**Vertical height-adjustable welding positioner**

**Who and why**
- Small pipe shops and welding schools, buying from our catalogue.
- They weld flanges and fittings to short pipe. The machine turns the work about a horizontal axis while the welder holds the torch still at a comfortable height.

**Work and duty**
- Grips round and square tube, 10 to 50 mm across. Pipe up to 35 mm passes through the head.
- Carries 30 kg at 150 mm ahead of the gripping device's front face, or 500 N close in.
- Turns both ways, up to 5 rpm, with 30 N m continuous and 54 N m peak. Unbalanced work stays put when power fails.
- Work axis adjustable from 450 mm or lower to 750 mm or higher above the floor.
- One person sets the height with the work on. Any hand effort for this stays below 50 N, and the head stays where it is left.

**Must fit**
- Our separate control unit: 0 to 180 V DC, reversible, current limit adjustable to 1 A, 120 W drive rating.
- A welder's return plug, size 35-50, at 200 A while turning. This current must not cross the bearings or the drive.

**Limits**
- Within 450 x 600 mm on plan and 1,200 mm high.
- Below 100 kg, and movable by crane.
- Stands unbolted on a 5 degree slope with the rated load 100 mm off centre.
- Indoor use among spatter and grinding dust. Wearing parts change with hand tools.
- Protective earthing to IEC 60204-1.

**Business**
- 150 a year.
- Factory cost aim: 1,300 euros.
- We are a general metalworking firm with welding, sheet and plate work, machining, grinding, painting and assembly. Regular suppliers offer castings, forgings, extrusions, mouldings, gear cutting, heat treatment, plating and standard machine parts.

## Design

## What the load does to the machine

The rated load is 300 N, 150 mm ahead of the chuck. I allow 45 kg for the head that moves up and down, so the height adjustment carries about 740 N, or 940 N with the 500 N load close in. Work 100 mm off centre needs 300 N x 0.1 m = 30 N m, which is the continuous torque.

Two needs shape the layout. Pipe must run straight out behind the head, and the return current needs its own way off a turning spindle.

## Two posts, with the middle left open

A single central column would stand in the path of the pipe. Two 50 x 100 x 3 mm tubes with 180 mm between them leave that path open and make room for the drive behind the carriage.

The head and 500 N at the jaws' tips, 30 mm ahead of the chuck, put about 250 N m on the posts' feet. Each post takes half, over a section modulus of about 21.6 cm³: 6 MPa. Their bending lowers the work by about 0.2 mm. Cast iron posts with 8 mm walls would add some 16 kg and need a pattern, so I weld sawn tube and laser-cut S235 plate.

The foot is 280 x 540 x 12 mm and reaches 400 mm ahead of the posts. The rated load then hangs only 24 mm beyond its edge. Sideways is the weaker direction. With the head up and the work off centre, the centre of mass is about 660 mm high and 33 mm off the middle: atan((140 - 33)/660) = 9 degrees.

## Guiding an overhung head

Two free 20 mm round shafts, held only at their ends, would let the work sag about 1 mm at mid-height. Profile rails, screwed down every 60 mm, get their stiffness from the posts. I use two size 20 rails, 240 mm apart, and four ball blocks, 211 mm apart along them. With 500 N at the jaws' tips, load and head make about 220 N m about the lift screw, so each block sees 220/0.211/2 = 520 N fore and aft. As the screw stands 192 mm to one side, it also sees 940 x 0.192/0.211/2 = 430 N sideways.

The rails need seats in one plane. Flat bars are welded to the posts, and both are then milled in one program. The foot is screwed on afterwards, so the column can lie flat on the machine.

## Raising it by hand

A powered lift needs a second motor, a control and limit switches, which all add cost. A counterweight adds another 45 kg and breaks the mass limit. A Tr18 x 4 screw needs neither. With 940 N on it and friction of 0.15, the torque is 940 x 0.008 x tan 13.4° = 1.8 N m, or 43 N at the handle's 42 mm radius. Its 4.5 degree lead angle holds the head, as even an oiled thread, at 0.10, has a friction angle of 5.9 degrees. The price is 116 turns over the full 464 mm.

The screw stands 192 mm left of the spindle, because on the centreline it would cross the pipe. It hangs from a thrust bearing. A second one takes the push when somebody cranks the head down on its stop: 200 N on the handle gives up to 5.7 kN with an oiled thread. The lower stop is to one side, so this also puts about 3.8 kN sideways on each block. A hand lever clamps the left rail to take out play while welding.

## A hollow spindle

The chuck is a bought 160 mm four-jaw scroll chuck. It centres round and square tube and grips 3 to 60 mm. The C45 spindle has a 42 mm bore for the 35 mm pipe, which leads to 60 mm bearing seats.

Two 32012 tapered roller bearings, back to back, have load centres 54 mm apart. The payload puts 300 x 296/54 = 1.64 kN on the front one. With chuck and peak tooth force, both stay below 3 kN, which is light for this size. Their housing is turned from S355, with both cup seats ground in one chucking. Shaft seals keep grinding dust out.

At the undercut behind the spindle's head, 59 mm outside and 42 mm inside, bending is about 5 MPa. The bore sets its size, not strength.

## Five rpm that holds without a brake

A gearmotor on the spindle's axis would block the bore, so it sits 100 mm below and drives through module 2 spur gears of 25 and 75 teeth. A planetary gearbox would need a brake to hold unbalanced work. A self-locking worm gearbox of 120:1 doesn't. Speed is 1,800/120/3 = 5 rpm.

The gearbox is good for 10 N m continuous and 19 N m peak. It needs 30/3 = 10 and 54/3 = 18 N m. There is no reserve in continuous duty, not even for friction in gears and seals. The 180 V, 120 W motor could push 100 N m at the spindle, so the control's limit must be set to 0.49 A. Peak tooth force is 54/0.075 = 720 N. Only the pinion needs hardening, as its teeth mesh three times as often; the model doesn't call for it yet.

## Taking 200 A off the spindle

A return clamp on the work would wind up its cable. Instead a copper ring, pressed on the spindle, runs against a 50 x 20 mm copper-graphite brush. The contact is about 10.2 cm², so just under 20 A/cm². The spring gives 45 N on a new brush and 28 N after 10 mm of wear. A phenolic holder insulates the brush, and its lead ends at the return socket in the side of the head.

## Plate for the head, and what is bought

At 150 a year, a cast head would need patterns and nearly the same machining. The carriage is 12 mm plate and the box in front of it is welded from 10 mm plate, with its seat and rear edges finished in one clamping. It is 178 mm wide inside, for a gear 154 mm over its tips. Thin sheet covers close top and bottom.

Chuck, rails, blocks, bearings, seals, lift screw and nut, motor, gearbox, brush, sockets and handwheel are catalogue parts.

## Cable and earth

A 5 mm cable carries the motor's two cores and protective earth. It hangs behind the posts in a tied hank that pays out with the lift, and ends at a keyed socket in a small steel box at the foot. The hank's top lies 340 mm above the floor, as the underside of a 35 mm pipe comes down to 376 mm. Hung 140 mm higher, it would be in the pipe's way with the axis below about 500 mm. Earth has its own screw at the foot and never shares the welding lead.

## Building and servicing

Weld, mill and paint the column, then add foot, rails and blocks. Build the spindle cartridge on the bench and bolt it into the box. Add carriage plate and gearmotor, and set the backlash in the motor plate's slots. Screw the head to its blocks, then fit lift screw and top plate.

The brush comes out downward after the bottom cover, terminal screw and two holder screws. With hub guard, brush and grease nipple off and the gear's set screws loosened, the cartridge draws out forward. Its screws are reached through holes in carriage plate and gear.

## Check against the brief

The stronger gearbox, thicker motor cable and insulation asked for below are still missing from the model that follows, and hold up its release.

- Grip: met, 3 to 60 mm.
- Pipe through the head: met, 42 mm bore. Behind the head, the cable hank stays 36 mm under the pipe at the lowest axis.
- Payload: met by calculation for posts, at 6 MPa, and spindle, at 5 MPa. The jaws' hold on it is still to be worked out; proof load to be tested.
- Speed: met, 5 rpm, both ways, as the control reverses the motor.
- Torque: missed in continuous duty, to be tested at peak. 30 and 54 N m match the gearbox only before friction in gears and seals. It takes a stronger self-locking gearbox, rated after friction is measured, which will add weight and need its own current limit.
- Holding without power: to be tested, for spindle and lift.
- Axis height: met, 394 to 858 mm.
- Hand effort: to be tested. The 43 N assumes a friction of 0.15 and leaves out the drag of guides and thrust bearing. The clamp lever's effort has yet to be calculated.
- Control unit: met, 180 V, 120 W and 0.49 A of the 1 A it can be set to.
- Return current: has its own path and a 35-50 socket for 315 A, but 200 A isn't shown. Just under 20 A/cm² is about the limit for copper-graphite, even fully bedded. The brush's maker must confirm it, or the brush must grow; heating to be tested. The spindle is still earthed through its bearings, so a return lead clamped to frame or bench defeats this. No trip guards against it. Bearing housing and gear must be insulated from box and pinion, so that a misplaced lead strikes no arc; how the spindle then meets IEC 60204-1 has to be worked out.
- Size: met, 404 x 540 mm and 1,085 mm high.
- Mass: to be weighed on the first one. Adding up the groups gives 90 kg, and the stronger gearbox comes on top.
- Crane: met by calculation, with a two-leg sling on two M12 eyes. Over the posts, the eyes would lie about 120 mm behind the centre of mass, and the machine would hang 10 to 20 degrees out of plumb. So they stand 70 mm ahead of the posts, on two arms of the top plate. Nuts hold their rings in line with the sling, whose legs may slant up to 45 degrees. Half the weight, 440 N, puts 31 N m on an arm of 36 x 10 mm: 51 MPa. The side pull of a 45 degree leg makes that about 65, against a yield of 235 MPa. The front screw of each post's cap then sees 0.9 kN.
- Slope: met by calculation, 9 degrees.
- Spatter and dust: to be tested. The spindle is sealed, but rails and lift screw have no bellows, and must get them if grit gets in.
- Hand-tool service: met. The brush changes by itself. Return ring and spindle bearings need a press to fit, so we supply both fitted in an exchange cartridge, which hand tools can change, though each repair then costs more. The chuck moves over on its three bolts.
- Earthing: missed. The motor cable's 0.5 mm² cores are below the 0.75 mm² that IEC 60204-1 asks of power cores outside enclosures. It takes a 3 x 0.75 mm² cable; continuity to be tested.
- Cost: not costed; parts and hours must be priced against the 1,300 euros before release. The hand lift, plate construction and catalogue drive serve it.

Long pipe needs a separate roller stand.

design.py (build123d, millimetres) builds the pieces and their assembly, and ends with product, the parts list, where each made piece names the folder of its shop programs. Its other words: bodies: what moves as one, the first standing still; joins: how the copies of a body hold; joints: a tree, each at 0 in the pose drawn; holds_by: the pair that keeps a setting, or hand, or load; stops: copies that meet at the end of a range; couples: gears, screws, belts and cables; cables: drawn only; order: each copy with the way it comes from, and how far; show: about six seconds of the product at work; comes_out: pulls right out; in_place: wound, tied or threaded where it sits; carries: the load of its use; yearly: how many are made in a year; spec: the ratings, loads, sizes and flows of such a product; drives: what moves each axis; tools: tool points with their payload; unit: two parts of one bought reducer or screw; tolerances: datums, sizes and fits that matter, by piece. Part 1 of 3:

FILE: design.py
"""Vertical height-adjustable welding positioner: a hand-cranked lift and a powered spindle with a four-jaw chuck."""

import math

from build123d import *


# ---------------------------------------------------------------- standard threads and screws
PITCH = {3: 0.5, 4: 0.7, 5: 0.8, 6: 1.0, 8: 1.25, 10: 1.5, 12: 1.75}
CORE = {3: 2.5, 4: 3.3, 5: 4.2, 6: 5.0, 8: 6.8, 10: 8.5, 12: 10.2}  # tap drills
CLEAR = {3: 3.4, 4: 4.5, 5: 5.5, 6: 6.6, 8: 9.0, 10: 11.0, 12: 13.5}
COUNTERBORE = {5: (9.5, 5.5), 6: (11.0, 6.5)}  # across, deep
CAP_HEAD = {5: (8.5, 4), 6: (10, 5), 8: (13, 6)}  # ISO 4762: head, key
BUTTON_HEAD = {3: (5.7, 1.65, 2), 4: (7.6, 2.2, 2.5), 5: (9.5, 2.75, 3), 8: (14, 4.4, 5)}  # ISO 7380: head, height, key
SUNK_HEAD = {5: (11.2, 3), 6: (13.44, 4), 8: (17.92, 5)}  # ISO 10642: head, key
ACROSS_FLATS = {8: 13, 10: 16, 12: 18}
POINT = 140  # carbide drills
LEAD_IN = 0.5
DOWEL_D, DOWEL_L, DOWEL_DEPTH = 5, 16, 11
DOWEL_SLIP, DOWEL_PRESS = 5.02, 4.98  # reamers
SPIGOT_PLAY = 0.06

# ---------------------------------------------------------------- column; y = 0 is the front of the posts
FOOT_W, FOOT_T, FOOT_FRONT, FOOT_CORNER = 280, 12, -400, 4
FOOT_BACK = 140
ANCHOR_D, ANCHORS = 12, [(-115, 122), (115, 122), (-65, 95), (65, 95)]  # behind the column
EARTH_AT = (0, 36)  # M5 earth screw under the socket box
POST_W, POST_D, POST_X = 50, 100, 115
POST_WALL, POST_R = 3, 5
GAP = 2 * POST_X - POST_W
COLUMN_TOP, CAP_T = 950, 12
POST_Z = FOOT_T + CAP_T
POST_L = COLUMN_TOP - CAP_T - POST_Z
POST_SCREWS = (26, 72)  # countersunk M8 from below: the column goes on its foot after the rail seats are milled
CLIP_Z = 150  # cable clips on the backs of the posts, so low that the hank stays under the pipe
CROSS_H, CROSS_T, CROSS_Y = 100, 12, 6
CROSS_BOLT_X, CROSS_BOLT_H = 78, 31
TIE_H = 50
TOP_T, TOP_LEFT, TOP_FRONT, TOP_CORNER = 10, -233, -30, 3
TOP_Z = COLUMN_TOP + TOP_T
EYE_X, EYE_Y, EYE_SHANK = 126, -70, 22  # in line with the centre of mass; the drive cover lifts out between the rings
EYE_ARM = (104, -95)  # the top plate's arms for the eyes: inner edge, front; the drive cover passes between them
TOP_SCREW_Y = (18, 82)  # countersunk M8

# ---------------------------------------------------------------- guides: HGR20 rails, HGH20CA blocks
RAIL_X, RAIL_L, RAIL_Z = 120, 930, 483  # RAIL_Z: the middle of the rail
RAIL_W, RAIL_H, RAIL_PITCH, RAIL_HOLES, RAIL_SINK = 20, 17.5, 60, 16, 8.5
RAIL_WAIST, RAIL_WAIST_H = 16, 8.5
RAIL_SPOTS = [(k - (RAIL_HOLES - 1) / 2) * RAIL_PITCH for k in range(RAIL_HOLES)]
RAIL_CAP_T = 2.5
PAD_W, PAD_STOCK, PAD_T, PAD_LIP, PAD_TOP = 25, 10, 8, 4, 9.5  # flat bar, milled to a seat with a datum lip
PAD_X = RAIL_W / 2 + PAD_LIP - PAD_W / 2
GUIDE_H, GUIDE_W, GUIDE_L, GUIDE_STEEL, GUIDE_SKIRT = 30, 44, 77.5, 50.5, 4.6
GUIDE_HOLES, GUIDE_THREAD = (32, 36), 6
GUIDE_Y = (42, -169)  # the blocks' middles, from the spindle
GUIDE_PORT, GUIDE_PORT_L = 24, 6  # M6 x 0.75 in the end cap: height, depth
ELBOW_H, ELBOW_REACH, ELBOW_LEAN = 9.5, 22, 10  # the nipples point outward and lean toward the posts, so a 15 mm coupler passes plate and rail
NIPPLE_THREAD = 5

# ---------------------------------------------------------------- carriage; x across, y up from the spindle, z forward from the plate's back
SPINDLE_Z = 853
PLATE_W, PLATE_TOP, PLATE_BOTTOM, PLATE_CORNER = 290, 82, -216, 2
PLATE_T, SEAT_DEPTH, PLATE_SINK = 12, 1, 6.5  # milled seats for the blocks, depth of the counterbores
SEAT_IN, SEAT_OUT = RAIL_X - GUIDE_W / 2 - 0.1, PLATE_W / 2 + 1
PLATE_Y = -(PAD_T + GUIDE_H - SEAT_DEPTH)
EAR_LEFT, EAR_BOTTOM, EAR_ROOT = -241, -16, 25
HUB_HOLE, PINION_HOLE, ACCESS_HOLE = 90, 60, 12  # a driver reaches the housing's screws through the access holes and the gear
GUARD_W, GUARD_D, GUARD_EAR, GUARD_BORE, GUARD_HOLES = 104, 16, 70, 58, (124, 84)  # over the gear's hub and the access holes
BOX_W, BOX_D, WALL_T, COVER_T = 198, 112, 10, 1.5
SIDE_X, SIDE_D = (BOX_W - WALL_T) / 2, BOX_D - WALL_T
SIDE_TOP, SIDE_BOTTOM = PLATE_TOP - COVER_T, PLATE_BOTTOM + COVER_T
BOX_FACE = PLATE_T + BOX_D
BOX_SCREW_Y, BOX_DOWEL_Y, BOX_DOWEL_HOLE, BOX_THREAD = (42, -30, -100, -169), -65, 5.3, 13
COVER_SCREW_Z, COVER_GAP, COVER_THREAD = (16, 70), 0.5, 9  # from the sides' rear edge

# ---------------------------------------------------------------- lift: rolled Tr18 x 4 screw (DIN 103), flange nut
SCREW_X, SCREW_Y, SCREW_END = -192, 15, 118
SCREW_D, SCREW_ROOT, LEAD, FLANK = 18, 13.5, 4, 15
THREAD_L = 820
COLLAR_D, JOURNAL_D, STUB_D, STUB_L = 15.5, 12, 10, 20
JOURNAL_PLAY = 0.03  # f7: once pressed in, the bush's bore closes to 12 H7
END_SCREW, END_THREAD = 4, 11  # the handwheel's screw, and its thread in the stub
NUT_D, NUT_L, NUT_FLANGE, NUT_FLANGE_T, NUT_PCD, NUT_PLAY = 28, 44, 48, 12, 38, 0.2
NUT_BLOCK_W, NUT_BLOCK_H, NUT_BLOCK_BACK, NUT_BLOCK_Z, NUT_BLOCK_BORE = 64, 65, 26, 860, 22
NUT_HOLE, NUT_POCKET = 6, 29  # room to centre the nut on the screw at the top of the stroke
NUT_BLOCK_FRONT, NUT_SEAT = PLATE_Y - SCREW_Y, NUT_L - NUT_FLANGE_T + 1
NUT_THREAD, EAR_THREAD, BUFFER_THREAD, CLAMP_THREAD = 15, 17, 14, 10
EAR_SCREWS = [(x, z) for x in (-23, 23) for z in (10, 35)]  # on the nut block
BUFFER_AT, BUFFER_D, BUFFER_H = (-20, -37), 24, 20  # on the nut block
SUPPORT_W, SUPPORT_H = 40, 13
SUPPORT_D, SUPPORT_SCREWS, SPIGOT_D, SPIGOT_L = 60, (28, 44), 36, 16
BUSH, BUSH_SEAT, BUSH_FIT = (12, 16, 10), 10.5, 0.04  # sintered bush for the crank force: bore, outside, length; its seat's depth; its oversize inside and outside, as sold
THRUST = (12, 26, 9)  # two bearings 51101: the upper carries the head, the lower takes the push when it is cranked down on its stop
THRUST_SINK, THRUST_SEAT, WEB_BORE = 8, 26.5, 14
COLLAR_Z = TOP_Z - SPIGOT_L
THRUST_Z = TOP_Z + SUPPORT_H - THRUST_SINK
LOCKNUT_Z, LOCKNUT_T = THRUST_Z + THRUST[2], 6
LOCK_THREAD_Z = LOCKNUT_Z - 2
WHEEL_Z, WHEEL_D, WHEEL_RIM, WHEEL_H, WHEEL_HUB, WHEEL_FLOOR = 987, 120, 22, 35, (32, 42), 21
END_WASHER_T = 3
HANDLE_R, HANDLE_L, HANDLE_D = 42, 63, (16, 22)
CLAMP_W, CLAMP_H, CLAMP_FOOT, CLAMP_SLOT = 54, 18, 2.5, 21  # CLAMP_FOOT: its distance from the rail's seat
CLAMP_D, CLAMP_SLOT_D, CLAMP_SLOT_R = GUIDE_H - SEAT_DEPTH + PLATE_T, RAIL_H + 4, 5.5
CLAMP_SCREWS = [(x, CLAMP_D - PLATE_T / 2) for x in (-16, 16)]
LEVER_STUD, LEVER_PAD, LEVER_HUB, LEVER_L = 20, 3, (14, 24), 45
LEVER_TURN = 270  # open, the lever hangs down; tight, it points forward
BRASS_PAD_D, COUNTER_L, COUNTER_GAP = 4.6, 16, 0.02  # the counter screw is set to brush the rail, so that the clamp squeezes it from both sides
ARM_X, ARM_T, ARM_TOE = 76, 12, (10, 12)  # lower stop: a gusset on edge, whose toe hooks under the carriage plate
ARM_TOP, ARM_KNEE, ARM_FOOT, ARM_SCREW_Y, ARM_THREAD = (24, -150), -225, -267, (-160, -205), 16  # the motor stops a whole buffer's height over the cross plate
BUMPER_D, BUMPER_H, BUMPER_STUD = 20, 15, 10
BUMPER_REACH = CROSS_Y + CROSS_T / 2 - PLATE_Y
LIFT_UP = COLUMN_TOP - (NUT_BLOCK_Z + NUT_BLOCK_H + BUFFER_H)
LIFT_DOWN = SPINDLE_Z + ARM_FOOT - BUMPER_H - (FOOT_T + CROSS_H)

# ---------------------------------------------------------------- spindle cartridge, in the carriage's z
TAPER = (60, 95, 23, 17.5)  # bearing 32012: bore, outside, width, cup width
FRONT_BEARING, REAR_BEARING = 124, 112  # the cups' backs; back to back, the bearings' load centres lie 54 apart
CUP_SEAT, FRONT_SEAT, REAR_SEAT = 94.96, 60.02, 59.99  # P7, m6 and h6: the rear cone slides to take the preload, which a jam nut locks
CUP_SHOULDER, GROOVE_D, GROOVE_W = 86, 96, 2.5  # the shoulder clears the cages; run-outs for the grinding wheel
SEAL, SEAL_GAP = (75, 100, 10), 1  # shaft seals DIN 3760: shaft, seat, width; their distance from the cones
SEAL_LIP, SEAL_PRESS = 0.5, 0.2  # what the lip and the rubber jacket give, across
HOUSING_D = 110
HOUSING_BACK, HOUSING_NOSE = REAR_BEARING - TAPER[2] - SEAL_GAP - SEAL[2], FRONT_BEARING + TAPER[2] + SEAL_GAP + SEAL[2]
NIPPLE_Z = 93  # under the top cover: grease goes in behind the rear bearing, through both, and out under the front seal, whose lip faces outward
FLANGE_D, FLANGE_T, FLANGE_PCD = 150, 12, 126
BORE_D, SPINDLE_TAIL, SPINDLE_FACE = 42, -15, 165
SPINDLE_HEAD_D, SPINDLE_PCD, SPINDLE_THREAD = SEAL[0], 60, 13  # the head is the front cone's shoulder, the seal's land and the chuck plate's pilot
SHOULDER_Z = FRONT_BEARING + TAPER[2]
GEAR_SEAT, RING_SEAT, SLIP, PRESS = 55, 57, 0.03, 0.09
FINE_PITCH, THREAD_Z, THREAD_END, RELIEF_W, RELIEF_ROOT = 1.5, 60, 78, 3, 57.6  # M60 x 1.5
UNDERCUT = (59, 3)  # run-outs for the grinding wheel: root, width
SLEEVE_BORE, SLEEVE_L = 60.05, 12  # the rear seal's land, between cone and nuts
SLEEVE_Z = REAR_BEARING - TAPER[2] - SLEEVE_L
PRELOAD_D, PRELOAD_T, PRELOAD_HOLE = 80, 8, (5, 6)  # holes for a pin spanner: across, deep
TABLE_Z, TABLE_T, TABLE_SPIGOT = 160, 12, 4.5  # chuck plate; it shields the front seal from spatter
TABLE_DOWEL = 30  # degrees from the first screw

# ---------------------------------------------------------------- drive: 1800 rpm / 120 / 3 = 5 rpm
MODULE, GEAR_TEETH, PINION_TEETH, BACKLASH = 2, 75, 25, 0.1
CENTRES, RATIO = MODULE * (GEAR_TEETH + PINION_TEETH) / 2, GEAR_TEETH / PINION_TEETH
GEAR_FACE, GEAR_HUB_D, GEAR_HUB_L, GEAR_HOLE_D, GEAR_HOLE_PCD = 20, 80, 27, 24, 112
GEAR_BACK, SET_SCREW_Z = -13, 6  # the hub stands out behind the carriage, where a key reaches its set screws between the posts
GEAR_Z = GEAR_BACK + GEAR_HUB_L + GEAR_FACE
GEAR_KEY, GEAR_KEY_SINK, GEAR_KEY_Z = (8, 5, 40), 3, 7  # DIN 6885-3: wide, high, long
PINION_Z, PINION_FACE, PINION_HUB_D, PINION_HUB_L = 1, 22, 36, 12
SHAFT_D, SHAFT_KEY, SHAFT_KEY_SINK, SHAFT_KEY_Z = 15, (5, 5, 28), 3, 17  # DIN 6885-1
WHEEL_KEY, WHEEL_KEY_SINK = (3, 3, 14), 1.8
KEY_ROOM, KEYWAY_R = 0.5, 0.5
MOUNT_W, MOUNT_H, MOUNT_T, MOUNT_SLOTS, MOUNT_SLOT_L = 166, 90, 8, (144, 60), 4
CASE_W, CASE_D, CASE_PILOT, CASE_HOLES = 80, 70, 50, 48
WORM_X, WORM_Z, WORM_D, WORM_RATIO = -30, -42, 16, 120
MOTOR_D, MOTOR_L, MOTOR_Y, MOTOR_RPM, MOTOR_GLAND = 80, 112, -55, 1800, 99
MOTOR_FLANGE_T, INPUT_FLANGE_T, MOTOR_HOLES, MOTOR_PILOT = 8, 10, 66, (46, 3)  # 80 mm frame
MOTOR_SHAFT, MOTOR_FLAT = (10, 30), 4

# ---------------------------------------------------------------- welding return, 200 A
RING_D, RING_W, RING_EDGE = 84, THREAD_Z - GEAR_Z, 0.4
PULLER_PCD, PULLER_THREAD = 70, 14  # three M6 holes to draw the ring off
BRUSH_Z = 49.5
SHOE_W, SHOE_T, SHOE_BACK, SHOE_EDGE = 50, 20, 80, 4.5  # copper-graphite brush: it runs dry at 19 A/cm2, and may wear 10
SHUNT_Y, SHUNT_D, SHUNT_SLOT = -72, 8, 10  # its 35 mm2 shunt leaves the front face
HOLDER_W, HOLDER_BACK, HOLDER_FRONT, HOLDER_TOP = 62, 13, 15, -44  # the holder guides the brush to 2 from the ring
POCKET_PLAY, POCKET_FLOOR, HOLDER_R = 0.3, -82, 5.5
HOLDER_EARS, HOLDER_EAR_T, HOLDER_SCREW_X, WASHER_T = 106, 12, 45, 1  # it comes out downward, with brush and spring
BRIDGE_BACK, BRIDGE_T, BRIDGE_Y, BRIDGE_NOTCH = 32, 6, -140, 74
SPRING_D, SPRING_WIRE, SPRING_COILS, SPRING_FREE, SPRING_L, SPRING_BORE = 17, 1.6, 9, 88, 62, 18  # 45 N on a new brush, 28 on a worn one; slack, it leaves the brush 10 deep in its pocket
SPRING_SEAT = -SHOE_BACK - SPRING_L
HOLDER_EAR_Y = BRIDGE_Y - BRIDGE_T
RETURN_Y, RETURN_Z, RETURN_D, RETURN_FLAT, RETURN_L = -116, 84, 30, 14, 50  # welding socket, size 35-50, in the box's right side
TERMINAL_D, TERMINAL_SCREW = 18, RETURN_L - 7

# ---------------------------------------------------------------- chuck: K12-160, short cylindrical mount GB/T 4346: recess 130 H7 x 5, 3 x M8 on 142
CHUCK_D, CHUCK_H, CHUCK_BORE, CHUCK_ANGLE = 160, 65, 45, 7.5
CHUCK_Z = TABLE_Z + TABLE_T
RECESS_D, RECESS_DEPTH, CHUCK_PCD = 130, 5, 142
CHUCK_THREAD = 16
JAW_W, JAW_L, JAW_TIP, JAW_STEPS = 20, 70, 18, ((24, 30), (46, 20), (70, 10))  # steps: end from the tip, height
JAW_LAND, JAW_OUT = 3, 12  # the gripping land, and how much further the jaws may open
WAY_Z, WAY_H, WAY_DEPTH, WAY_PLAY = 53, 7, 4, 0.05
SCROLL_IN, SCROLL_OUT, SCROLL_FACE, SCROLL_PITCH, SPIRAL_H, SPIRAL_W = 33, 60, 42, 7, 4, 3.3
SPIRAL_FROM, SPIRAL_TURNS = 36, 3
BEVEL_Z, BEVEL_IN, BEVEL_TEETH, KEY_TEETH, KEY_SQUARE, KEY_HEAD = 21, 44, 60, 10, 10, 26
KEY_ANGLES, LID_T, LID_PCD = (135, 315), 4, 56

# ---------------------------------------------------------------- socket box and cable
SOCKET_BOX_W, SOCKET_BOX_H, SOCKET_BOX_D, SOCKET_EAR, SHEET_R = 120, 50, 50, 86, 1.5
ROOF_EAVE = 3
SOCKET_X, SOCKET_H, SOCKET_D, GLAND_D = 25, 22, 19, 12  # GX20 socket, M12 gland
CABLE_D, HANK_Y = 5, 118
KNOT_AT, KNOT_ANGLE, KNOT_LOOP, STRAP_W, STRAP_T = (-46, HANK_Y + 6, 279), 35, (31, 14), 8, 1  # the tie round the hank

MIN_Z = (Align.CENTER, Align.CENTER, Align.MIN)
MAX_Z = (Align.CENTER, Align.CENTER, Align.MAX)


# ================================================================ features that recur
def polar(radius, angle):
    return radius * math.cos(math.radians(angle)), radius * math.sin(math.radians(angle))


def circle_of(pcd, count, start=0):
    return [polar(pcd / 2, start + 360 * k / count) for k in range(count)]


def grid(wide, high, at=(0, 0)):
    return [(at[0] + i * wide / 2, at[1] + j * high / 2) for i, j in ((-1, -1), (1, -1), (1, 1), (-1, 1))]


def outline(points, plane=Plane.XY):
    with BuildSketch(plane) as sketch:
        with BuildLine():
            Polyline(*points, close=True)
        make_face()
    return sketch.sketch


def half_section(points):
    """The half section of a round piece, from (diameter, z) points."""
    return outline([(d / 2, z) for d, z in points], Plane.XZ)


def drill_depth(size, thread):
    return thread + math.ceil(2 * PITCH[size])


def blind(across, depth):
    """A drilled hole with its point, down from z = 0."""
    point = across / 2 / math.tan(math.radians(POINT / 2))
    with BuildPart() as hole:
        revolve(half_section([(0, 0), (across, 0), (across, -depth), (0, -depth - point)]), Axis.Z)
    return hole.part


def tapped(size, thread):
    """A blind tapped hole, down from z = 0."""
    with BuildPart() as hole:
        add(blind(CORE[size], drill_depth(size, thread)))
        Cylinder(size / 2, thread, align=MAX_Z)
    return hole.part


def counterbored(size, depth=None):
    CounterBoreHole(CLEAR[size] / 2, COUNTERBORE[size][0] / 2, depth or COUNTERBORE[size][1])


def countersunk(size):
    CounterSinkHole(CLEAR[size] / 2, SUNK_HEAD[size][0] / 2, counter_sink_angle=90)


def facing(origin, way):
    return Plane(origin, z_dir=way).location


def involute_wheel(teeth, z):
    """Spur teeth of 20 degrees, with a tooth on +x."""
    pitch, pressure = MODULE * teeth / 2, math.radians(20)
    base, tip, root = pitch * math.cos(pressure), pitch + MODULE, pitch - 1.25 * MODULE
    involute = lambda a: math.tan(a) - a
    half = lambda r: math.degrees((math.pi * MODULE / 2 - BACKLASH) / (2 * pitch) + involute(pressure) - involute(math.acos(min(base / r, 1))))
    start = max(base, root)
    radii = (start, (start + tip) / 2, tip)
    with BuildSketch(Plane.XY.offset(z)) as wheel:
        with BuildLine():
            for k in range(teeth):
                mid, step = 360 * k / teeth, 360 / teeth
                for side in (-1, 1):
                    ThreePointArc(*[polar(r, mid + side * half(r)) for r in radii])
                    if start > root:
                        Line(polar(root, mid + side * half(start)), polar(start, mid + side * half(start)))
                ThreePointArc(polar(tip, mid - half(tip)), polar(tip, mid), polar(tip, mid + half(tip)))
                ThreePointArc(polar(root, mid + half(start)), polar(root, mid + step / 2), polar(root, mid + step - half(start)))
        make_face()
    return wheel.sketch


def keyway_top(bore, key, sink):
    return bore / 2 - sink + key[1] + KEY_ROOM


def hub_keyway(bore, key, sink):
    top = keyway_top(bore, key, sink)
    with BuildSketch() as keyway:
        with Locations((top / 2, 0)):
            RectangleRounded(top, key[0], KEYWAY_R)
    return keyway.sketch


def key_seat(shaft, key, sink, z):
    """The round-ended seat of a key, on +x of a shaft along z."""
    with BuildPart() as seat:
        with BuildSketch(Plane.YZ.offset(shaft / 2 - sink)):
            with Locations((0, z)):
                SlotOverall(key[2], key[0], rotation=90)
        extrude(amount=key[1])
    return seat.part


def thread_turn(inner, outer, inner_w, outer_w):
    """One right-hand turn of a trapezoidal groove between two diameters."""
    with BuildPart() as turn:
        with BuildLine() as path:
            Helix(LEAD, LEAD, SCREW_D / 2)
        sweep(half_section([(inner, -inner_w / 2), (outer, -outer_w / 2), (outer, outer_w / 2), (inner, inner_w / 2)]), path.line, is_frenet=True)
    return turn.part


def groove_width(across):
    """The screw's groove at a diameter."""
    return LEAD / 2 + (across - (SCREW_D - LEAD / 2)) * math.tan(math.radians(FLANK))


def rail_section(play=0.0):
    edge, waist = RAIL_W / 2 + play, RAIL_WAIST / 2 + play
    right = [(edge, 0), (edge, RAIL_WAIST_H - 4.5 + play / 2), (waist, RAIL_WAIST_H - 2.5 + play / 2), (waist, RAIL_WAIST_H + 2.5 - play / 2),
             (edge, RAIL_WAIST_H + 4.5 - play / 2), (edge, RAIL_H - 2 + play / 2), (edge - 2, RAIL_H + play)]
    return outline(right + [(-x, z) for x, z in reversed(right)], Plane.XZ)


# ================================================================ column
FOOT_SCREWS = [spot for x in (-POST_X, POST_X) for spot in grid(*POST_SCREWS, (x, POST_D / 2))]


def make_foot_plate():
    with BuildPart() as foot:
        with BuildSketch():
            with Locations((0, (FOOT_FRONT + FOOT_BACK) / 2)):
                RectangleRounded(FOOT_W, FOOT_BACK - FOOT_FRONT, FOOT_CORNER)
        extrude(amount=FOOT_T)
        with Locations(*ANCHORS):
            Hole(ANCHOR_D / 2)
        with Locations(EARTH_AT):
            Hole(5 / 2)
        with Locations(*[facing((x, y, 0), (0, 0, -1)) for x, y in FOOT_SCREWS]):
            countersunk(8)
    return foot.part


def make_post():
    with BuildPart() as post:
        with BuildSketch():
            RectangleRounded(POST_W, POST_D, POST_R)
            RectangleRounded(POST_W - 2 * POST_WALL, POST_D - 2 * POST_WALL, POST_R - POST_WALL, mode=Mode.SUBTRACT)
        extrude(amount=POST_L)
        with Locations(facing((0, POST_D / 2, CLIP_Z - POST_Z), (0, 1, 0))):
            Hole(3 / 2, 2 * POST_WALL)
    return post.part


CAP_HOLES = [(0, y - POST_D / 2, 8) for y in TOP_SCREW_Y]
POST_FOOT_HOLES = [(x, y, 8) for x, y in grid(*POST_SCREWS)]


def post_end(holes):
    """A plate that closes a post, with its tapped holes."""
    with BuildPart() as plate:
        with BuildSketch():
            RectangleRounded(POST_W, POST_D, POST_R)
        extrude(amount=CAP_T)
        for x, y, size in holes:
            with Locations((x, y)):
                Hole(size / 2)
    return plate.part


def make_post_cap():
    return post_end(CAP_HOLES)


def make_post_foot():
    return post_end(POST_FOOT_HOLES)


def make_rail_pad():
    with BuildPart() as pad:
        with Locations((PAD_X, 0)):
            Box(PAD_W, RAIL_L, PAD_TOP, align=MIN_Z)
        with Locations((RAIL_W / 2, 0, PAD_T)):
            Box(PAD_W, RAIL_L, PAD_STOCK, align=(Align.MAX, Align.CENTER, Align.MIN), mode=Mode.SUBTRACT)
        with Locations(*[(0, y) for y in RAIL_SPOTS]):  # the taps run on into the post's wall, which is drawn whole
            Hole(5 / 2)
    return pad.part


def make_cross_plate():
    with BuildPart() as plate:
        Box(GAP, CROSS_H, CROSS_T, align=(Align.CENTER, Align.MIN, Align.MIN))
        with Locations((-CROSS_BOLT_X, CROSS_BOLT_H), (CROSS_BOLT_X, CROSS_BOLT_H)):
            Hole(CLEAR[8] / 2)
    return plate.part


def make_top_tie():
    with BuildPart() as tie:
        Box(GAP, TIE_H, CROSS_T, align=MIN_Z)
    return tie.part


EYES = [(x, EYE_Y) for x in (-EYE_X, EYE_X)]
TOP_SCREWS = [(x, y) for x in (-POST_X, POST_X) for y in TOP_SCREW_Y]
SUPPORT_SPOTS = grid(*SUPPORT_SCREWS, (SCREW_X, SCREW_Y))


def make_top_plate():
    with BuildPart() as plate:
        side, (inner, front) = FOOT_W / 2, EYE_ARM
        with BuildSketch() as sheet:
            Polygon((TOP_LEFT, POST_D), (TOP_LEFT, TOP_FRONT), (-side, TOP_FRONT), (-side, front), (-inner, front), (-inner, TOP_FRONT),
                    (inner, TOP_FRONT), (inner, front), (side, front), (side, POST_D), align=None)
            fillet(sheet.vertices(), TOP_CORNER)
        extrude(amount=TOP_T, dir=(0, 0, 1))
        with Locations((0, 0, TOP_T)):
            with Locations((SCREW_X, SCREW_Y)):
                CounterSinkHole(SPIGOT_D / 2, SPIGOT_D / 2 + LEAD_IN, counter_sink_angle=90)
            with Locations(*EYES):
                Hole(CLEAR[12] / 2)
            with Locations(*TOP_SCREWS):
                countersunk(8)
        with Locations(*[facing((x, y, 0), (0, 0, -1)) for x, y in SUPPORT_SPOTS]):
            countersunk(6)
    return plate.part


def hat_section(wide, deep, ear):
    """Folded sheet: a floor on z = 0 and two walls, whose ears reach out to x = ear."""
    wall, floor, top = (wide - COVER_T) / 2, COVER_T / 2, deep - COVER_T / 2
    with BuildSketch(Plane.XZ) as section:
        with BuildLine():
            FilletPolyline((-ear, top), (-wall, top), (-wall, floor), (wall, floor), (wall, top), (ear, top), radius=SHEET_R + COVER_T / 2)
        trace(line_width=COVER_T)
    return section.sketch


def make_socket_box():
    """Back wall on z = 0, with two sides and their ears folded toward the cross plate."""
    with BuildPart() as box:
        extrude(hat_section(SOCKET_BOX_W, SOCKET_BOX_D, SOCKET_EAR), SOCKET_BOX_H - COVER_T, dir=(0, 1, 0))
        for x, y, across in SOCKET_BOX_HOLES:
            with Locations((x, y)):
                Hole(across / 2)
    return box.part


def make_socket_roof():
    """Welded all round on the socket box, whose back is y = 0."""
    with BuildPart() as roof:
        with BuildSketch():
            with Locations((0, -ROOF_EAVE)):
                RectangleRounded(SOCKET_BOX_W + 2 * ROOF_EAVE, SOCKET_BOX_D + ROOF_EAVE, 1, align=(Align.CENTER, Align.MIN))
        extrude(amount=COVER_T)
    return roof.part


SOCKET_BOX_HOLES = [(-SOCKET_X, SOCKET_H, SOCKET_D + 0.3), (SOCKET_X, SOCKET_H, GLAND_D + 0.3), (-CROSS_BOLT_X, CROSS_BOLT_H, CLEAR[8]),
                    (CROSS_BOLT_X, CROSS_BOLT_H, CLEAR[8])]


# ================================================================ lift
def make_rail():
    with BuildPart() as rail:
        extrude(rail_section(), RAIL_L / 2, both=True)
        with Locations(*[(0, y, RAIL_H) for y in RAIL_SPOTS]):
            CounterBoreHole(3, COUNTERBORE[5][0] / 2, RAIL_SINK)
    return rail.part


def make_rail_cap():
    with BuildPart() as cap:
        Cylinder(COUNTERBORE[5][0] / 2, RAIL_CAP_T, align=MAX_Z)
        chamfer(cap.edges().sort_by(Axis.Z)[0], LEAD_IN)
    return cap.part


GUIDE_INLET = facing((0, GUIDE_L / 2, GUIDE_PORT), (0, 1, 0))


def make_guide_block():
    with BuildPart() as block:
        with Locations((0, 0, GUIDE_SKIRT)):
            Box(GUIDE_W, GUIDE_STEEL, GUIDE_H - GUIDE_SKIRT, align=MIN_Z)
            Box(GUIDE_W - 1, GUIDE_L, GUIDE_H - GUIDE_SKIRT - 1, align=MIN_Z)  # end caps and wipers
        with Locations(GUIDE_INLET):
            Hole(6 / 2, GUIDE_PORT_L)
        extrude(rail_section(0.04), GUIDE_L, both=True, mode=Mode.SUBTRACT)
        with Locations(*[(x, y, GUIDE_H) for x, y in grid(*GUIDE_HOLES)]):
            add(tapped(5, GUIDE_THREAD), mode=Mode.SUBTRACT)
    return block.part


def make_grease_nipple():
    """DIN 71412 A, M6; its hexagon stands on z = 0."""
    with BuildPart() as nipple:
        add(hexagon(7, 3))
        revolve(half_section([*shank(6, NIPPLE_THREAD), (6, 0), (6, 3), (4.5, 4), (4.5, 5), (6.5, 6.5), (6.5, 7), (4.5, 9), (0, 9)]), Axis.Z)
    return nipple.part


def make_grease_elbow():
    """Its thread points down from z = 0, its nipple along +x."""
    with BuildPart() as elbow:
        revolve(half_section([*shank(6, NIPPLE_THREAD), (6, 0), (0, 0)]), Axis.Z)
        Box(9, 9, ELBOW_H + 4.5, align=MIN_Z)
        with Locations(facing((0, 0, ELBOW_H), (1, 0, 0))):
            Cylinder(3.5, ELBOW_REACH - 9, align=MIN_Z)
        with Locations(facing((ELBOW_REACH - 9, 0, ELBOW_H), (1, 0, 0))):
            add(make_grease_nipple())
    return elbow.part


def make_screw_support():
    """Its z = 0 lies on the top plate; a thrust bearing lies on each side of the web that holds the bush."""
    spigot, under, over = SPIGOT_D - SPIGOT_PLAY, THRUST[2] - SPIGOT_L, SUPPORT_H - THRUST_SINK
    with BuildPart() as support:
        Box(SUPPORT_W, SUPPORT_D, SUPPORT_H, align=MIN_Z)
        Cylinder(spigot / 2, SPIGOT_L, align=MAX_Z)
        chamfer(support.edges().sort_by(Axis.Z)[0], LEAD_IN)
        revolve(half_section([(0, -SPIGOT_L), (THRUST_SEAT + 2 * LEAD_IN, -SPIGOT_L), (THRUST_SEAT, LEAD_IN - SPIGOT_L), (THRUST_SEAT, under),
                              (BUSH[1] + 2 * LEAD_IN, under), (BUSH[1], under + LEAD_IN), (BUSH[1], under + BUSH_SEAT), (WEB_BORE, under + BUSH_SEAT),
                              (WEB_BORE, over), (THRUST_SEAT, over), (THRUST_SEAT, SUPPORT_H - LEAD_IN),
                              (THRUST_SEAT + 2 * LEAD_IN, SUPPORT_H), (0, SUPPORT_H)]), Axis.Z, mode=Mode.SUBTRACT)
        with Locations(*grid(*SUPPORT_SCREWS)):
            Hole(6 / 2)
    return support.part


def make_screw_bush():
    with BuildPart() as bush:
        revolve(chamfered_ring(BUSH[0] + BUSH_FIT, BUSH[1] + BUSH_FIT, BUSH[2], 0.3), Axis.Z)
    return bush.part


def make_ring(bore, outside, width):
    with BuildPart() as ring:
        Cylinder(outside / 2, width, align=MIN_Z)
        Hole(bore / 2)
    return ring.part


def make_thrust_washer(bore, outside, balls):
    # One washer of the 51101; the shaft washer carries the caged balls as one ring
    with BuildPart() as washer:
        add(make_ring(bore, outside, THRUST[2] / 3))
        if balls:
            with Locations((0, 0, -THRUST[2] / 3 + 0.02)):
                add(make_ring(bore + 3, outside - 3, THRUST[2] / 3))
    return washer.part


def make_lift_screw():
    """From its free lower end up: thread, collar, journal with M12 x 1, keyed stub with M4."""
    journal, lock, stub = COLLAR_Z - SCREW_END, LOCK_THREAD_Z - SCREW_END, WHEEL_Z - SCREW_END
    root, crest = groove_width(SCREW_ROOT) / 2, groove_width(SCREW_D) / 2
    corners = [(SCREW_ROOT, -root), (SCREW_ROOT, root), (SCREW_D, crest), (SCREW_D, LEAD - crest), (SCREW_ROOT, LEAD - root)]
    helices = [Edge.make_helix(LEAD, LEAD, d / 2, center=(0, 0, z)) for d, z in corners]
    turn = [Face.make_surface_from_curves(a, b) for a, b in zip(helices, helices[1:])]
    flanks = Shell([Pos(0, 0, z) * face for z in range(-2 * LEAD, THREAD_L + 2 * LEAD, LEAD) for face in turn])
    with BuildPart() as blank:
        Cylinder(SCREW_D / 2 + 1, THREAD_L, align=MIN_Z)
    threaded = max(blank.solid().split(flanks, Keep.ALL), key=lambda solid: solid.volume)
    with BuildPart() as end:
        revolve(half_section([(0, THREAD_L), (COLLAR_D, THREAD_L), (COLLAR_D, journal), (JOURNAL_D - JOURNAL_PLAY, journal), (JOURNAL_D - JOURNAL_PLAY, lock),
                              (JOURNAL_D, lock), (JOURNAL_D, stub - LEAD_IN), (JOURNAL_D - 2 * LEAD_IN, stub),
                              (STUB_D - SLIP, stub), (STUB_D - SLIP, stub + STUB_L - LEAD_IN), (STUB_D - 2 * LEAD_IN, stub + STUB_L), (0, stub + STUB_L)]), Axis.Z)
        add(key_seat(STUB_D, WHEEL_KEY, WHEEL_KEY_SINK, stub + STUB_L / 2), mode=Mode.SUBTRACT)
        with Locations((0, 0, stub + STUB_L)):
            add(tapped(END_SCREW, END_THREAD), mode=Mode.SUBTRACT)
    with BuildPart() as screw:
        add([threaded, end.solid()], clean=False)
    return screw.part


def make_lift_nut():
    bore, root = SCREW_D - LEAD, SCREW_D + 0.5
    groove = thread_turn(bore - 0.4, root, LEAD - groove_width(bore - 0.4) + NUT_PLAY, LEAD - groove_width(root) + NUT_PLAY)
    with BuildPart() as nut:
        revolve(half_section([(bore, 0), (NUT_FLANGE, 0), (NUT_FLANGE, NUT_FLANGE_T), (NUT_D, NUT_FLANGE_T), (NUT_D, NUT_L - 1),
                              (NUT_D - 2, NUT_L), (bore, NUT_L)]), Axis.Z)
        for k in range(-1, NUT_L // LEAD + 1):
            with Locations(Pos(0, 0, (k + 0.25) * LEAD) * Rot(0, 0, 90)):
                add(groove, mode=Mode.SUBTRACT)
        with Locations(*circle_of(NUT_PCD, 6)):
            Hole(NUT_HOLE / 2)
    return nut.part


def make_nut_block():
    with BuildPart() as block:
        with Locations((0, NUT_BLOCK_FRONT)):
            Box(NUT_BLOCK_W, NUT_BLOCK_BACK - NUT_BLOCK_FRONT, NUT_BLOCK_H, align=(Align.CENTER, Align.MIN, Align.MIN))
        Hole(NUT_BLOCK_BORE / 2)
        with Locations(Rot(180, 0, 0)):
            CounterSinkHole(NUT_POCKET / 2, NUT_POCKET / 2 + LEAD_IN, NUT_SEAT, 90)
            with Locations(*circle_of(NUT_PCD, 6)):
                add(tapped(5, NUT_THREAD), mode=Mode.SUBTRACT)
        with Locations(*[facing((x, NUT_BLOCK_FRONT, z), (0, -1, 0)) for x, z in EAR_SCREWS]):
            add(tapped(6, EAR_THREAD), mode=Mode.SUBTRACT)
        with Locations((*BUFFER_AT, NUT_BLOCK_H)):
            add(tapped(6, BUFFER_THREAD), mode=Mode.SUBTRACT)
    return block.part


def make_buffer(across, height, crown, stud):
    """A polyurethane buffer on an M6 stud."""
    with BuildPart() as buffer:
        Cylinder(across / 2, height, align=MIN_Z)
        fillet(buffer.edges().sort_by(Axis.Z)[-1], crown)
        Cylinder(6 / 2, stud, align=MAX_Z)
    return buffer.part


def make_handwheel():
    # Its steel hub and the handle's steel insert are drawn in one with the moulding
    under, rim_in = WHEEL_H - WHEEL_RIM, WHEEL_D - 22
    with BuildPart() as wheel:
        with BuildSketch(Plane.XZ) as section:
            Polygon(*[(d / 2, z) for d, z in [(STUB_D, 0), (WHEEL_HUB[0], 0), (WHEEL_HUB[1], under), (WHEEL_D, under), (WHEEL_D, WHEEL_H), (rim_in, WHEEL_H),
                                              (rim_in - 6, WHEEL_FLOOR), (STUB_D, WHEEL_FLOOR)]], align=None)
            fillet(section.vertices().filter_by(lambda v: v.X > WHEEL_HUB[1] / 2 - 1), 2)
        revolve(axis=Axis.Z)
        with Locations((HANDLE_R, 0, under + 2)):
            Cylinder(HANDLE_D[1] / 2, WHEEL_RIM - 2, align=MIN_Z)
        with Locations((HANDLE_R, 0, WHEEL_H)):
            add(tapped(8, 14), mode=Mode.SUBTRACT)
        extrude(hub_keyway(STUB_D, WHEEL_KEY, WHEEL_KEY_SINK), WHEEL_FLOOR, mode=Mode.SUBTRACT)
    return wheel.part


def make_handle():
    low, high = HANDLE_D[0] / 2, HANDLE_D[1] / 2
    with BuildPart() as handle:
        with BuildSketch(Plane.XZ):
            with BuildLine():
                Spline((low, 0.5), (low + 1.5, HANDLE_L / 2), (high, HANDLE_L - 5))
                RadiusArc((high, HANDLE_L - 5), (7, HANDLE_L), -5)
                Polyline((7, HANDLE_L), (7, HANDLE_L - 10.2), (5.05, HANDLE_L - 10.2), (5.05, 0.5), (low, 0.5))
            make_face()
        revolve(axis=Axis.Z)
    return handle.part


def make_handle_pin():
    with BuildPart() as pin:
        revolve(half_section([(0, -12), (8, -12), (8, 0), (13, 0), (13, 0.4), (10, 0.4), (10, HANDLE_L - 10), (13.6, HANDLE_L - 10), (13.6, HANDLE_L - 1),
                              (0, HANDLE_L - 1)]), Axis.Z)
        add(hex_socket(5, HANDLE_L - 1, 5), mode=Mode.SUBTRACT)
    return pin.part


def make_eye_bolt():
    """GB/T 825 M12, with its ring in the y-z plane."""
    with BuildPart() as eye:
        revolve(half_section([(0, -EYE_SHANK), (12, -EYE_SHANK), (12, 0), (28, 0), (28, 3), (18, 11), (0, 11)]), Axis.Z)
        with Locations(facing((0, 0, 26), (1, 0, 0))):
            Torus(20, 6)
    return eye.part


def make_clamp_block():
    """It straddles the rail: y = 0 is the rail's seat, z = 0 lies under the carriage plate."""
    with BuildPart() as block:
        with BuildSketch():
            with Locations((0, CLAMP_FOOT)):
                Rectangle(CLAMP_W, CLAMP_D - CLAMP_FOOT, align=(Align.CENTER, Align.MIN))
            RectangleRounded(CLAMP_SLOT, 2 * CLAMP_SLOT_D, CLAMP_SLOT_R, mode=Mode.SUBTRACT)
        extrude(amount=CLAMP_H)
        with Locations(*[(x, y, CLAMP_H) for x, y in CLAMP_SCREWS]):
            counterbored(5)
        with Locations(facing((-CLAMP_W / 2, RAIL_WAIST_H, CLAMP_H / 2), (-1, 0, 0))):
            Hole(6 / 2, CLAMP_W)
    return block.part


def make_clamp_lever():
    """Its z = 0 is the face of the brass pad; the handle points along +x."""
    hub = LEVER_PAD + LEVER_STUD
    with BuildPart() as lever:
        revolve(half_section([(0, LEVER_PAD), (6, LEVER_PAD), (6, hub), (10, hub), (10, hub + 5), (LEVER_HUB[0], hub + 6), (LEVER_HUB[0], hub + LEVER_HUB[1] - 2),
                              (LEVER_HUB[0] - 4, hub + LEVER_HUB[1]), (0, hub + LEVER_HUB[1])]), Axis.Z)
        for x, lift, wide, thick in ((0, 17, 10, 9), (LEVER_L, 26, 8, 5)):
            with BuildSketch(Plane.YZ.offset(x)):
                with Locations((0, hub + lift)):
                    RectangleRounded(wide, thick, 2)
        loft()
    return lever.part


def make_lever_pad():
    with BuildPart() as pad:
        Cylinder(BRASS_PAD_D / 2, LEVER_PAD, align=MIN_Z)
    return pad.part


def make_counter_screw():
    """Its z = 0 is the face of the brass pad."""
    with BuildPart() as screw:
        add(make_lever_pad())
        with Locations((0, 0, LEVER_PAD + COUNTER_L)):
            add(make_set_screw(6, COUNTER_L))
    return screw.part


def make_stop_arm():
    """x runs backward from the carriage plate's back, y up from the spindle."""
    near, far, toe = BUMPER_REACH - ARM_T, BUMPER_REACH + ARM_T, PLATE_BOTTOM - ARM_TOE[1]
    with BuildPart() as arm:
        with BuildSketch() as gusset:
            Polygon((0, ARM_TOP[1]), (0, PLATE_BOTTOM), (-ARM_TOE[0], PLATE_BOTTOM), (-ARM_TOE[0], toe), (near, ARM_FOOT), (far, ARM_FOOT), (far, ARM_KNEE), ARM_TOP, align=None)
            fillet(gusset.vertices().sort_by_distance((0, PLATE_BOTTOM))[1:], 1.5)
        extrude(amount=ARM_T)
        with Locations(*[facing((0, y, ARM_T / 2), (-1, 0, 0)) for y in ARM_SCREW_Y]):
            add(tapped(6, ARM_THREAD), mode=Mode.SUBTRACT)
        with Locations(facing((BUMPER_REACH, ARM_FOOT, ARM_T / 2), (0, -1, 0))):
            add(tapped(6, BUMPER_STUD + 2), mode=Mode.SUBTRACT)
    return arm.part


# ================================================================ carriage
GUIDE_SCREWS = [spot for x in (-RAIL_X, RAIL_X) for y in GUIDE_Y for spot in grid(*GUIDE_HOLES, (x, y))]
EAR_SPOTS = [(SCREW_X + x, NUT_BLOCK_Z + z - SPINDLE_Z) for x, z in EAR_SCREWS]
BOX_SCREWS = [(x, y) for x in (-SIDE_X, SIDE_X) for y in BOX_SCREW_Y]
BOX_DOWELS = [(x, BOX_DOWEL_Y) for x in (-SIDE_X, SIDE_X)]
GUARD_SCREWS = grid(*GUARD_HOLES)
HOUSING_SCREWS = circle_of(FLANGE_PCD, 4, 45)
MOUNT_SCREWS = grid(*MOUNT_SLOTS, (0, -CENTRES))
ARM_SPOTS = [(ARM_X, y) for y in ARM_SCREW_Y]
CLAMP_SPOTS = [(x - RAIL_X, PLATE_BOTTOM, PLATE_T / 2) for x, _ in CLAMP_SCREWS]


def carriage_outline():
    half = PLATE_W / 2
    with BuildSketch() as plate:
        Polygon((-half, PLATE_BOTTOM), (half, PLATE_BOTTOM), (half, PLATE_TOP), (EAR_LEFT, PLATE_TOP), (EAR_LEFT, EAR_BOTTOM), (-half, EAR_BOTTOM), align=None)
        corners = plate.vertices().sort_by_distance((-half, EAR_BOTTOM))
        fillet(corners[1:], PLATE_CORNER)
        fillet(plate.vertices().sort_by_distance((-half, EAR_BOTTOM))[0], EAR_ROOT)
        Circle(HUB_HOLE / 2, mode=Mode.SUBTRACT)
        with Locations((0, -CENTRES)):
            Circle(PINION_HOLE / 2, mode=Mode.SUBTRACT)
        with Locations(*HOUSING_SCREWS):
            Circle(ACCESS_HOLE / 2, mode=Mode.SUBTRACT)
    return plate.sketch


def flatted_circle(play):
    """The welding socket's section: its flat keeps it from turning."""
    with BuildSketch() as section:
        Circle((RETURN_D + play) / 2)
        with Locations((0, RETURN_FLAT + play / 2)):
            Rectangle(RETURN_D, RETURN_D, align=(Align.CENTER, Align.MIN), mode=Mode.SUBTRACT)
    return section.sketch


def make_carriage_plate():
    with BuildPart() as plate:
        extrude(carriage_outline(), PLATE_T, dir=(0, 0, 1))
        with Locations(*[(side * (SEAT_IN + SEAT_OUT) / 2, 0) for side in (-1, 1)]):
            Box(SEAT_OUT - SEAT_IN, -2 * PLATE_BOTTOM, SEAT_DEPTH, align=MIN_Z, mode=Mode.SUBTRACT)
        with Locations(*[(x, y, PLATE_T) for x, y in GUIDE_SCREWS]):
            counterbored(5, PLATE_SINK)
        with Locations(*[(x, y, PLATE_T) for x, y in EAR_SPOTS]):
            counterbored(6)
        with Locations(*[facing((x, y, 0), (0, 0, -1)) for x, y in BOX_SCREWS]):
            counterbored(5, PLATE_SINK)
        with Locations(*BOX_DOWELS):
            Hole(BOX_DOWEL_HOLE / 2)
        with Locations(*ARM_SPOTS):
            Hole(CLEAR[6] / 2)
        with Locations(*MOUNT_SCREWS):
            Hole(6 / 2)
        with Locations(*GUARD_SCREWS):
            Hole(4 / 2)
        with Locations(*[facing(spot, (0, -1, 0)) for spot in CLAMP_SPOTS]):
            add(tapped(5, CLAMP_THREAD), mode=Mode.SUBTRACT)
    return plate.part


def make_box_front():
    with BuildPart() as front:
        with Locations((0, PLATE_BOTTOM)):
            Box(BOX_W, PLATE_TOP - PLATE_BOTTOM, WALL_T, align=(Align.CENTER, Align.MIN, Align.MIN))
        with Locations((0, 0, WALL_T)):
            CounterSinkHole(HOUSING_D / 2, HOUSING_D / 2 + LEAD_IN, counter_sink_angle=90)
        with Locations(*HOUSING_SCREWS):
            Hole(CLEAR[8] / 2)
    return front.part


def make_box_side():
    """x runs forward from the edge that stands on the carriage plate."""
    mid = WALL_T / 2
    with BuildPart() as side:
        with Locations((0, SIDE_BOTTOM)):
            Box(SIDE_D, SIDE_TOP - SIDE_BOTTOM, WALL_T, align=Align.MIN)
        with Locations(*[facing((0, y, mid), (-1, 0, 0)) for y in BOX_SCREW_Y]):
            add(tapped(5, BOX_THREAD), mode=Mode.SUBTRACT)
        with Locations(facing((0, BOX_DOWEL_Y, mid), (-1, 0, 0))):
            add(blind(DOWEL_PRESS, DOWEL_DEPTH), mode=Mode.SUBTRACT)
        with Locations(*[facing((x, y, mid), (0, way, 0)) for x in COVER_SCREW_Z for y, way in ((SIDE_TOP, 1), (SIDE_BOTTOM, -1))]):
            add(tapped(4, COVER_THREAD), mode=Mode.SUBTRACT)
    return side.part


def socket_hole():
    return Pos(RETURN_Z - PLATE_T, RETURN_Y) * flatted_circle(0.4)


def make_socket_side():
    """The right side of the box, which holds the welding socket."""
    with BuildPart() as side:
        add(make_box_side())
        extrude(socket_hole(), WALL_T, dir=(0, 0, 1), mode=Mode.SUBTRACT)
    return side.part


HOLDER_SCREWS = [(-HOLDER_SCREW_X, 0), (HOLDER_SCREW_X, 0)]


def make_brush_bridge():
    """y runs backward from the middle of the brush; the holder's back lies against the floor of the notch."""
    from_front = (Align.CENTER, Align.MIN)
    with BuildPart() as bridge:
        with BuildSketch() as strip:
            with Locations((0, -HOLDER_FRONT)):
                Rectangle(BOX_W - 2 * WALL_T, HOLDER_FRONT + BRIDGE_BACK, align=from_front)
                Rectangle(BRIDGE_NOTCH, HOLDER_FRONT + HOLDER_BACK + POCKET_PLAY, align=from_front, mode=Mode.SUBTRACT)
            fillet(strip.vertices().group_by(Axis.Y)[1], BRIDGE_T / 2)
        extrude(amount=BRIDGE_T)
        with Locations(*HOLDER_SCREWS):
            Hole(5 / 2)
    return bridge.part


COVER_SCREWS = [(x, y) for x in (-SIDE_X, SIDE_X) for y in COVER_SCREW_Z]


def make_drive_cover():
    with BuildPart() as cover:
        with BuildSketch():
            with Locations((0, SIDE_D / 2)):
                RectangleRounded(BOX_W, SIDE_D - 2 * COVER_GAP, 1)
        extrude(amount=COVER_T)
        with Locations(*COVER_SCREWS):
            Hole(CLEAR[4] / 2)
    return cover.part


GUARD_FLAT = GUARD_W / 2 - SHEET_R - COVER_T  # half the flat of its floor


def make_hub_guard():
    """A square tray, its floor on z = 0; two of its walls have ears."""
    wall, floor, rim = (GUARD_W - COVER_T) / 2, COVER_T / 2, GUARD_D - COVER_GAP
    with BuildPart() as guard:
        extrude(hat_section(GUARD_W, GUARD_D, GUARD_EAR), GUARD_FLAT, both=True)
        with BuildSketch(Plane.YZ):
            with BuildLine():
                FilletPolyline((-wall, rim), (-wall, floor), (wall, floor), (wall, rim), radius=SHEET_R + COVER_T / 2)
            trace(line_width=COVER_T)
        extrude(amount=GUARD_FLAT, both=True)
        Hole(GUARD_BORE / 2)
        with Locations(*GUARD_SCREWS):
            Hole(CLEAR[4] / 2)
    return guard.part


# ================================================================ spindle
HOUSING_GROOVES = (REAR_BEARING - GROOVE_W, FRONT_BEARING)
HOUSING_PILOT = [(HOUSING_D - 2, HOUSING_BACK), (HOUSING_D - SPIGOT_PLAY, HOUSING_BACK + 1), (HOUSING_D - SPIGOT_PLAY, BOX_FACE), (FLANGE_D - 1, BOX_FACE),
                 (FLANGE_D, BOX_FACE + LEAD_IN)]

HOUSING_FRONT = [(FLANGE_D, BOX_FACE + FLANGE_T - 1), (FLANGE_D - 2, BOX_FACE + FLANGE_T), (HOUSING_D, BOX_FACE + FLANGE_T), (HOUSING_D, HOUSING_NOSE - 1),
                 (HOUSING_D - 2, HOUSING_NOSE)]


def seats(mouth, back, stock=0.0):
    """From the housing's end to its shoulder: the seal's seat, then the cup's."""
    inward = math.copysign(1, back - mouth)
    step = mouth + inward * SEAL[2]
    return [(SEAL[1] + 1, mouth), (SEAL[1], mouth + inward), (SEAL[1], step),
            (CUP_SEAT + 2, step), (CUP_SEAT - stock, step + inward * (1 + stock / 2)), (CUP_SEAT - stock, back), (CUP_SHOULDER, back)]


GREASE_INLET = facing((0, HOUSING_D / 2, NIPPLE_Z), (0, 1, 0))


def make_bearing_housing():
    with BuildPart() as housing:
        revolve(half_section([*HOUSING_PILOT, *HOUSING_FRONT, *seats(HOUSING_NOSE, FRONT_BEARING), *seats(HOUSING_BACK, REAR_BEARING)[::-1]]), Axis.Z)
        with Locations(*[(0, 0, z) for z in HOUSING_GROOVES]):
            Cylinder(GROOVE_D / 2, GROOVE_W, align=MIN_Z, mode=Mode.SUBTRACT)
        with Locations(*HOUSING_SCREWS):
            Hole(8 / 2)
        with Locations(GREASE_INLET):
            Hole(6 / 2, SEAL[2])
    return housing.part


def make_shaft_seal():
    """Its back is z = 0, its lip at the open end."""
    # The steel case and the garter spring are drawn in one with the rubber
    shaft, seat, width = SEAL
    with BuildPart() as seal:
        revolve(half_section([(shaft + 2, 0), (seat + SEAL_PRESS, 0), (seat + SEAL_PRESS, width - 1), (seat - 1, width), (seat - 4, width), (seat - 4, 2.5),
                              (shaft + 7, 2.5), (shaft + 7, width - 1), (shaft + 2, width - 1), (shaft - SEAL_LIP, width - 2.5), (shaft + 2, width - 6)]), Axis.Z)
    return seal.part


def race(z):
    """The cup's raceway at z from its back."""
    return 82 + 2 * z * math.tan(math.radians(16))


def make_bearing_cup():
    _, outside, _, width = TAPER
    with BuildPart() as cup:
        revolve(half_section([(race(0), 0), (outside - 1, 0), (outside, LEAD_IN), (outside, width), (race(width), width)]), Axis.Z)
    return cup.part


def make_bearing_cone():
    # The inner ring with its two ribs, and the caged rollers as one ring
    bore, _, width, cup = TAPER
    with BuildPart() as cone:
        revolve(half_section([(bore + 1, 0.5), (69, 0.5), (69, 2.5), (race(1) - 0.04, 1), (race(cup) - 0.04, cup), (77, cup + 2), (77, width),
                              (bore + 3, width), (bore, width - 1.5), (bore, 1)]), Axis.Z)
    return cone.part


SPINDLE_PILOT = SPINDLE_HEAD_D - SPIGOT_PLAY


def spindle_steps(stock=0.0):
    """From the tail: gear seat, ring seat, thread, the two ground bearing seats, head."""
    gear, ring, rear, front = GEAR_SEAT - SPIGOT_PLAY, RING_SEAT + PRESS, REAR_SEAT + stock, FRONT_SEAT + stock
    return [(GEAR_SEAT - 2, SPINDLE_TAIL), (gear, SPINDLE_TAIL + 1), (gear, GEAR_Z), (RING_SEAT - 0.6, GEAR_Z), (ring, GEAR_Z + 1), (ring, THREAD_Z),
            (TAPER[0] - 2, THREAD_Z),
            (TAPER[0], THREAD_Z + 1), (TAPER[0], THREAD_END + 1), (rear, THREAD_END + 2), (rear, REAR_BEARING + 1), (front, REAR_BEARING + 2), (front, SHOULDER_Z),
            (SPINDLE_HEAD_D - 1.5, SHOULDER_Z), (SPINDLE_PILOT, SHOULDER_Z + 2)]


SPINDLE_GROOVES = [(RELIEF_ROOT, THREAD_END, RELIEF_W), (UNDERCUT[0], REAR_BEARING, UNDERCUT[1]), (UNDERCUT[0], SHOULDER_Z - UNDERCUT[1], UNDERCUT[1])]  # root, start, width
SPINDLE_DOWEL = polar(SPINDLE_PCD / 2, TABLE_DOWEL)


def make_spindle():
    with BuildPart() as spindle:
        revolve(half_section([*spindle_steps(), (SPINDLE_PILOT, SPINDLE_FACE - 1), (SPINDLE_HEAD_D - 2, SPINDLE_FACE), (BORE_D + 2, SPINDLE_FACE),
                              (BORE_D, SPINDLE_FACE - 1),
                              (BORE_D, SPINDLE_TAIL + 1), (BORE_D + 2, SPINDLE_TAIL)]), Axis.Z)
        for root, start, width in SPINDLE_GROOVES:
            with Locations((0, 0, start)):
                add(make_ring(root, SPINDLE_HEAD_D, width), mode=Mode.SUBTRACT)
        add(key_seat(GEAR_SEAT, GEAR_KEY, GEAR_KEY_SINK, GEAR_KEY_Z), mode=Mode.SUBTRACT)
        with Locations(*[(x, y, SPINDLE_FACE) for x, y in circle_of(SPINDLE_PCD, 6)]):
            add(tapped(6, SPINDLE_THREAD), mode=Mode.SUBTRACT)
        with Locations((*SPINDLE_DOWEL, SPINDLE_FACE)):
            add(blind(DOWEL_PRESS, DOWEL_DEPTH), mode=Mode.SUBTRACT)
    return spindle.part


def chamfered_ring(bore, outside, width, edge=LEAD_IN):
    return half_section([(bore + 2 * edge, 0), (outside - 2 * edge, 0), (outside, edge), (outside, width - edge), (outside - 2 * edge, width),
                         (bore + 2 * edge, width), (bore, width - edge), (bore, edge)])


SLEEVE_OUTSIDE = [(SEAL[0] - 1.5, 0), (SEAL[0] - SPIGOT_PLAY, 2), (SEAL[0] - SPIGOT_PLAY, SLEEVE_L - 2), (SEAL[0] - 1.5, SLEEVE_L)]


def make_seal_sleeve():
    with BuildPart() as sleeve:
        revolve(half_section([*SLEEVE_OUTSIDE, *chamfered_bore(SLEEVE_BORE, SLEEVE_L)[::-1]]), Axis.Z)
    return sleeve.part


def make_preload_nut():
    with BuildPart() as nut:
        revolve(chamfered_ring(TAPER[0], PRELOAD_D, PRELOAD_T), Axis.Z)
        with Locations(*[facing((x, y, PRELOAD_T / 2), (x, y, 0)) for x, y in circle_of(PRELOAD_D, 4)]):
            add(blind(*PRELOAD_HOLE), mode=Mode.SUBTRACT)
    return nut.part


CHUCK_BOLTS = circle_of(CHUCK_PCD, 3, 45)
TABLE_RECESS = SPINDLE_FACE - TABLE_Z
TABLE_FACE = TABLE_T + TABLE_SPIGOT
TABLE_FRONT = [(CHUCK_D, TABLE_T - LEAD_IN), (CHUCK_D - 1, TABLE_T), (RECESS_D - SLIP, TABLE_T), (RECESS_D - SLIP, TABLE_FACE - LEAD_IN), (RECESS_D - 1, TABLE_FACE)]
TABLE_BORE = [(CHUCK_BORE, TABLE_RECESS + LEAD_IN), (CHUCK_BORE + 1, TABLE_RECESS), (SPINDLE_HEAD_D, TABLE_RECESS), (SPINDLE_HEAD_D, LEAD_IN), (SPINDLE_HEAD_D + 1, 0)]


def make_chuck_plate():
    with BuildPart() as plate:
        revolve(half_section([(CHUCK_D - 2, 0), (CHUCK_D, 1), *TABLE_FRONT, (CHUCK_BORE, TABLE_FACE), *TABLE_BORE]), Axis.Z)
        with Locations(*[(x, y, TABLE_FACE) for x, y in circle_of(SPINDLE_PCD, 6)]):
            counterbored(6)
        with Locations(*CHUCK_BOLTS):
            Hole(CLEAR[8] / 2)
        with Locations(SPINDLE_DOWEL):
            Hole(DOWEL_SLIP / 2)
    return plate.part


# ================================================================ drive
GEAR_BLANK = (GEAR_SEAT, GEAR_HUB_D, GEAR_HUB_L, MODULE * (GEAR_TEETH + 2), GEAR_FACE)  # bore, hub, hub's length, tips, face
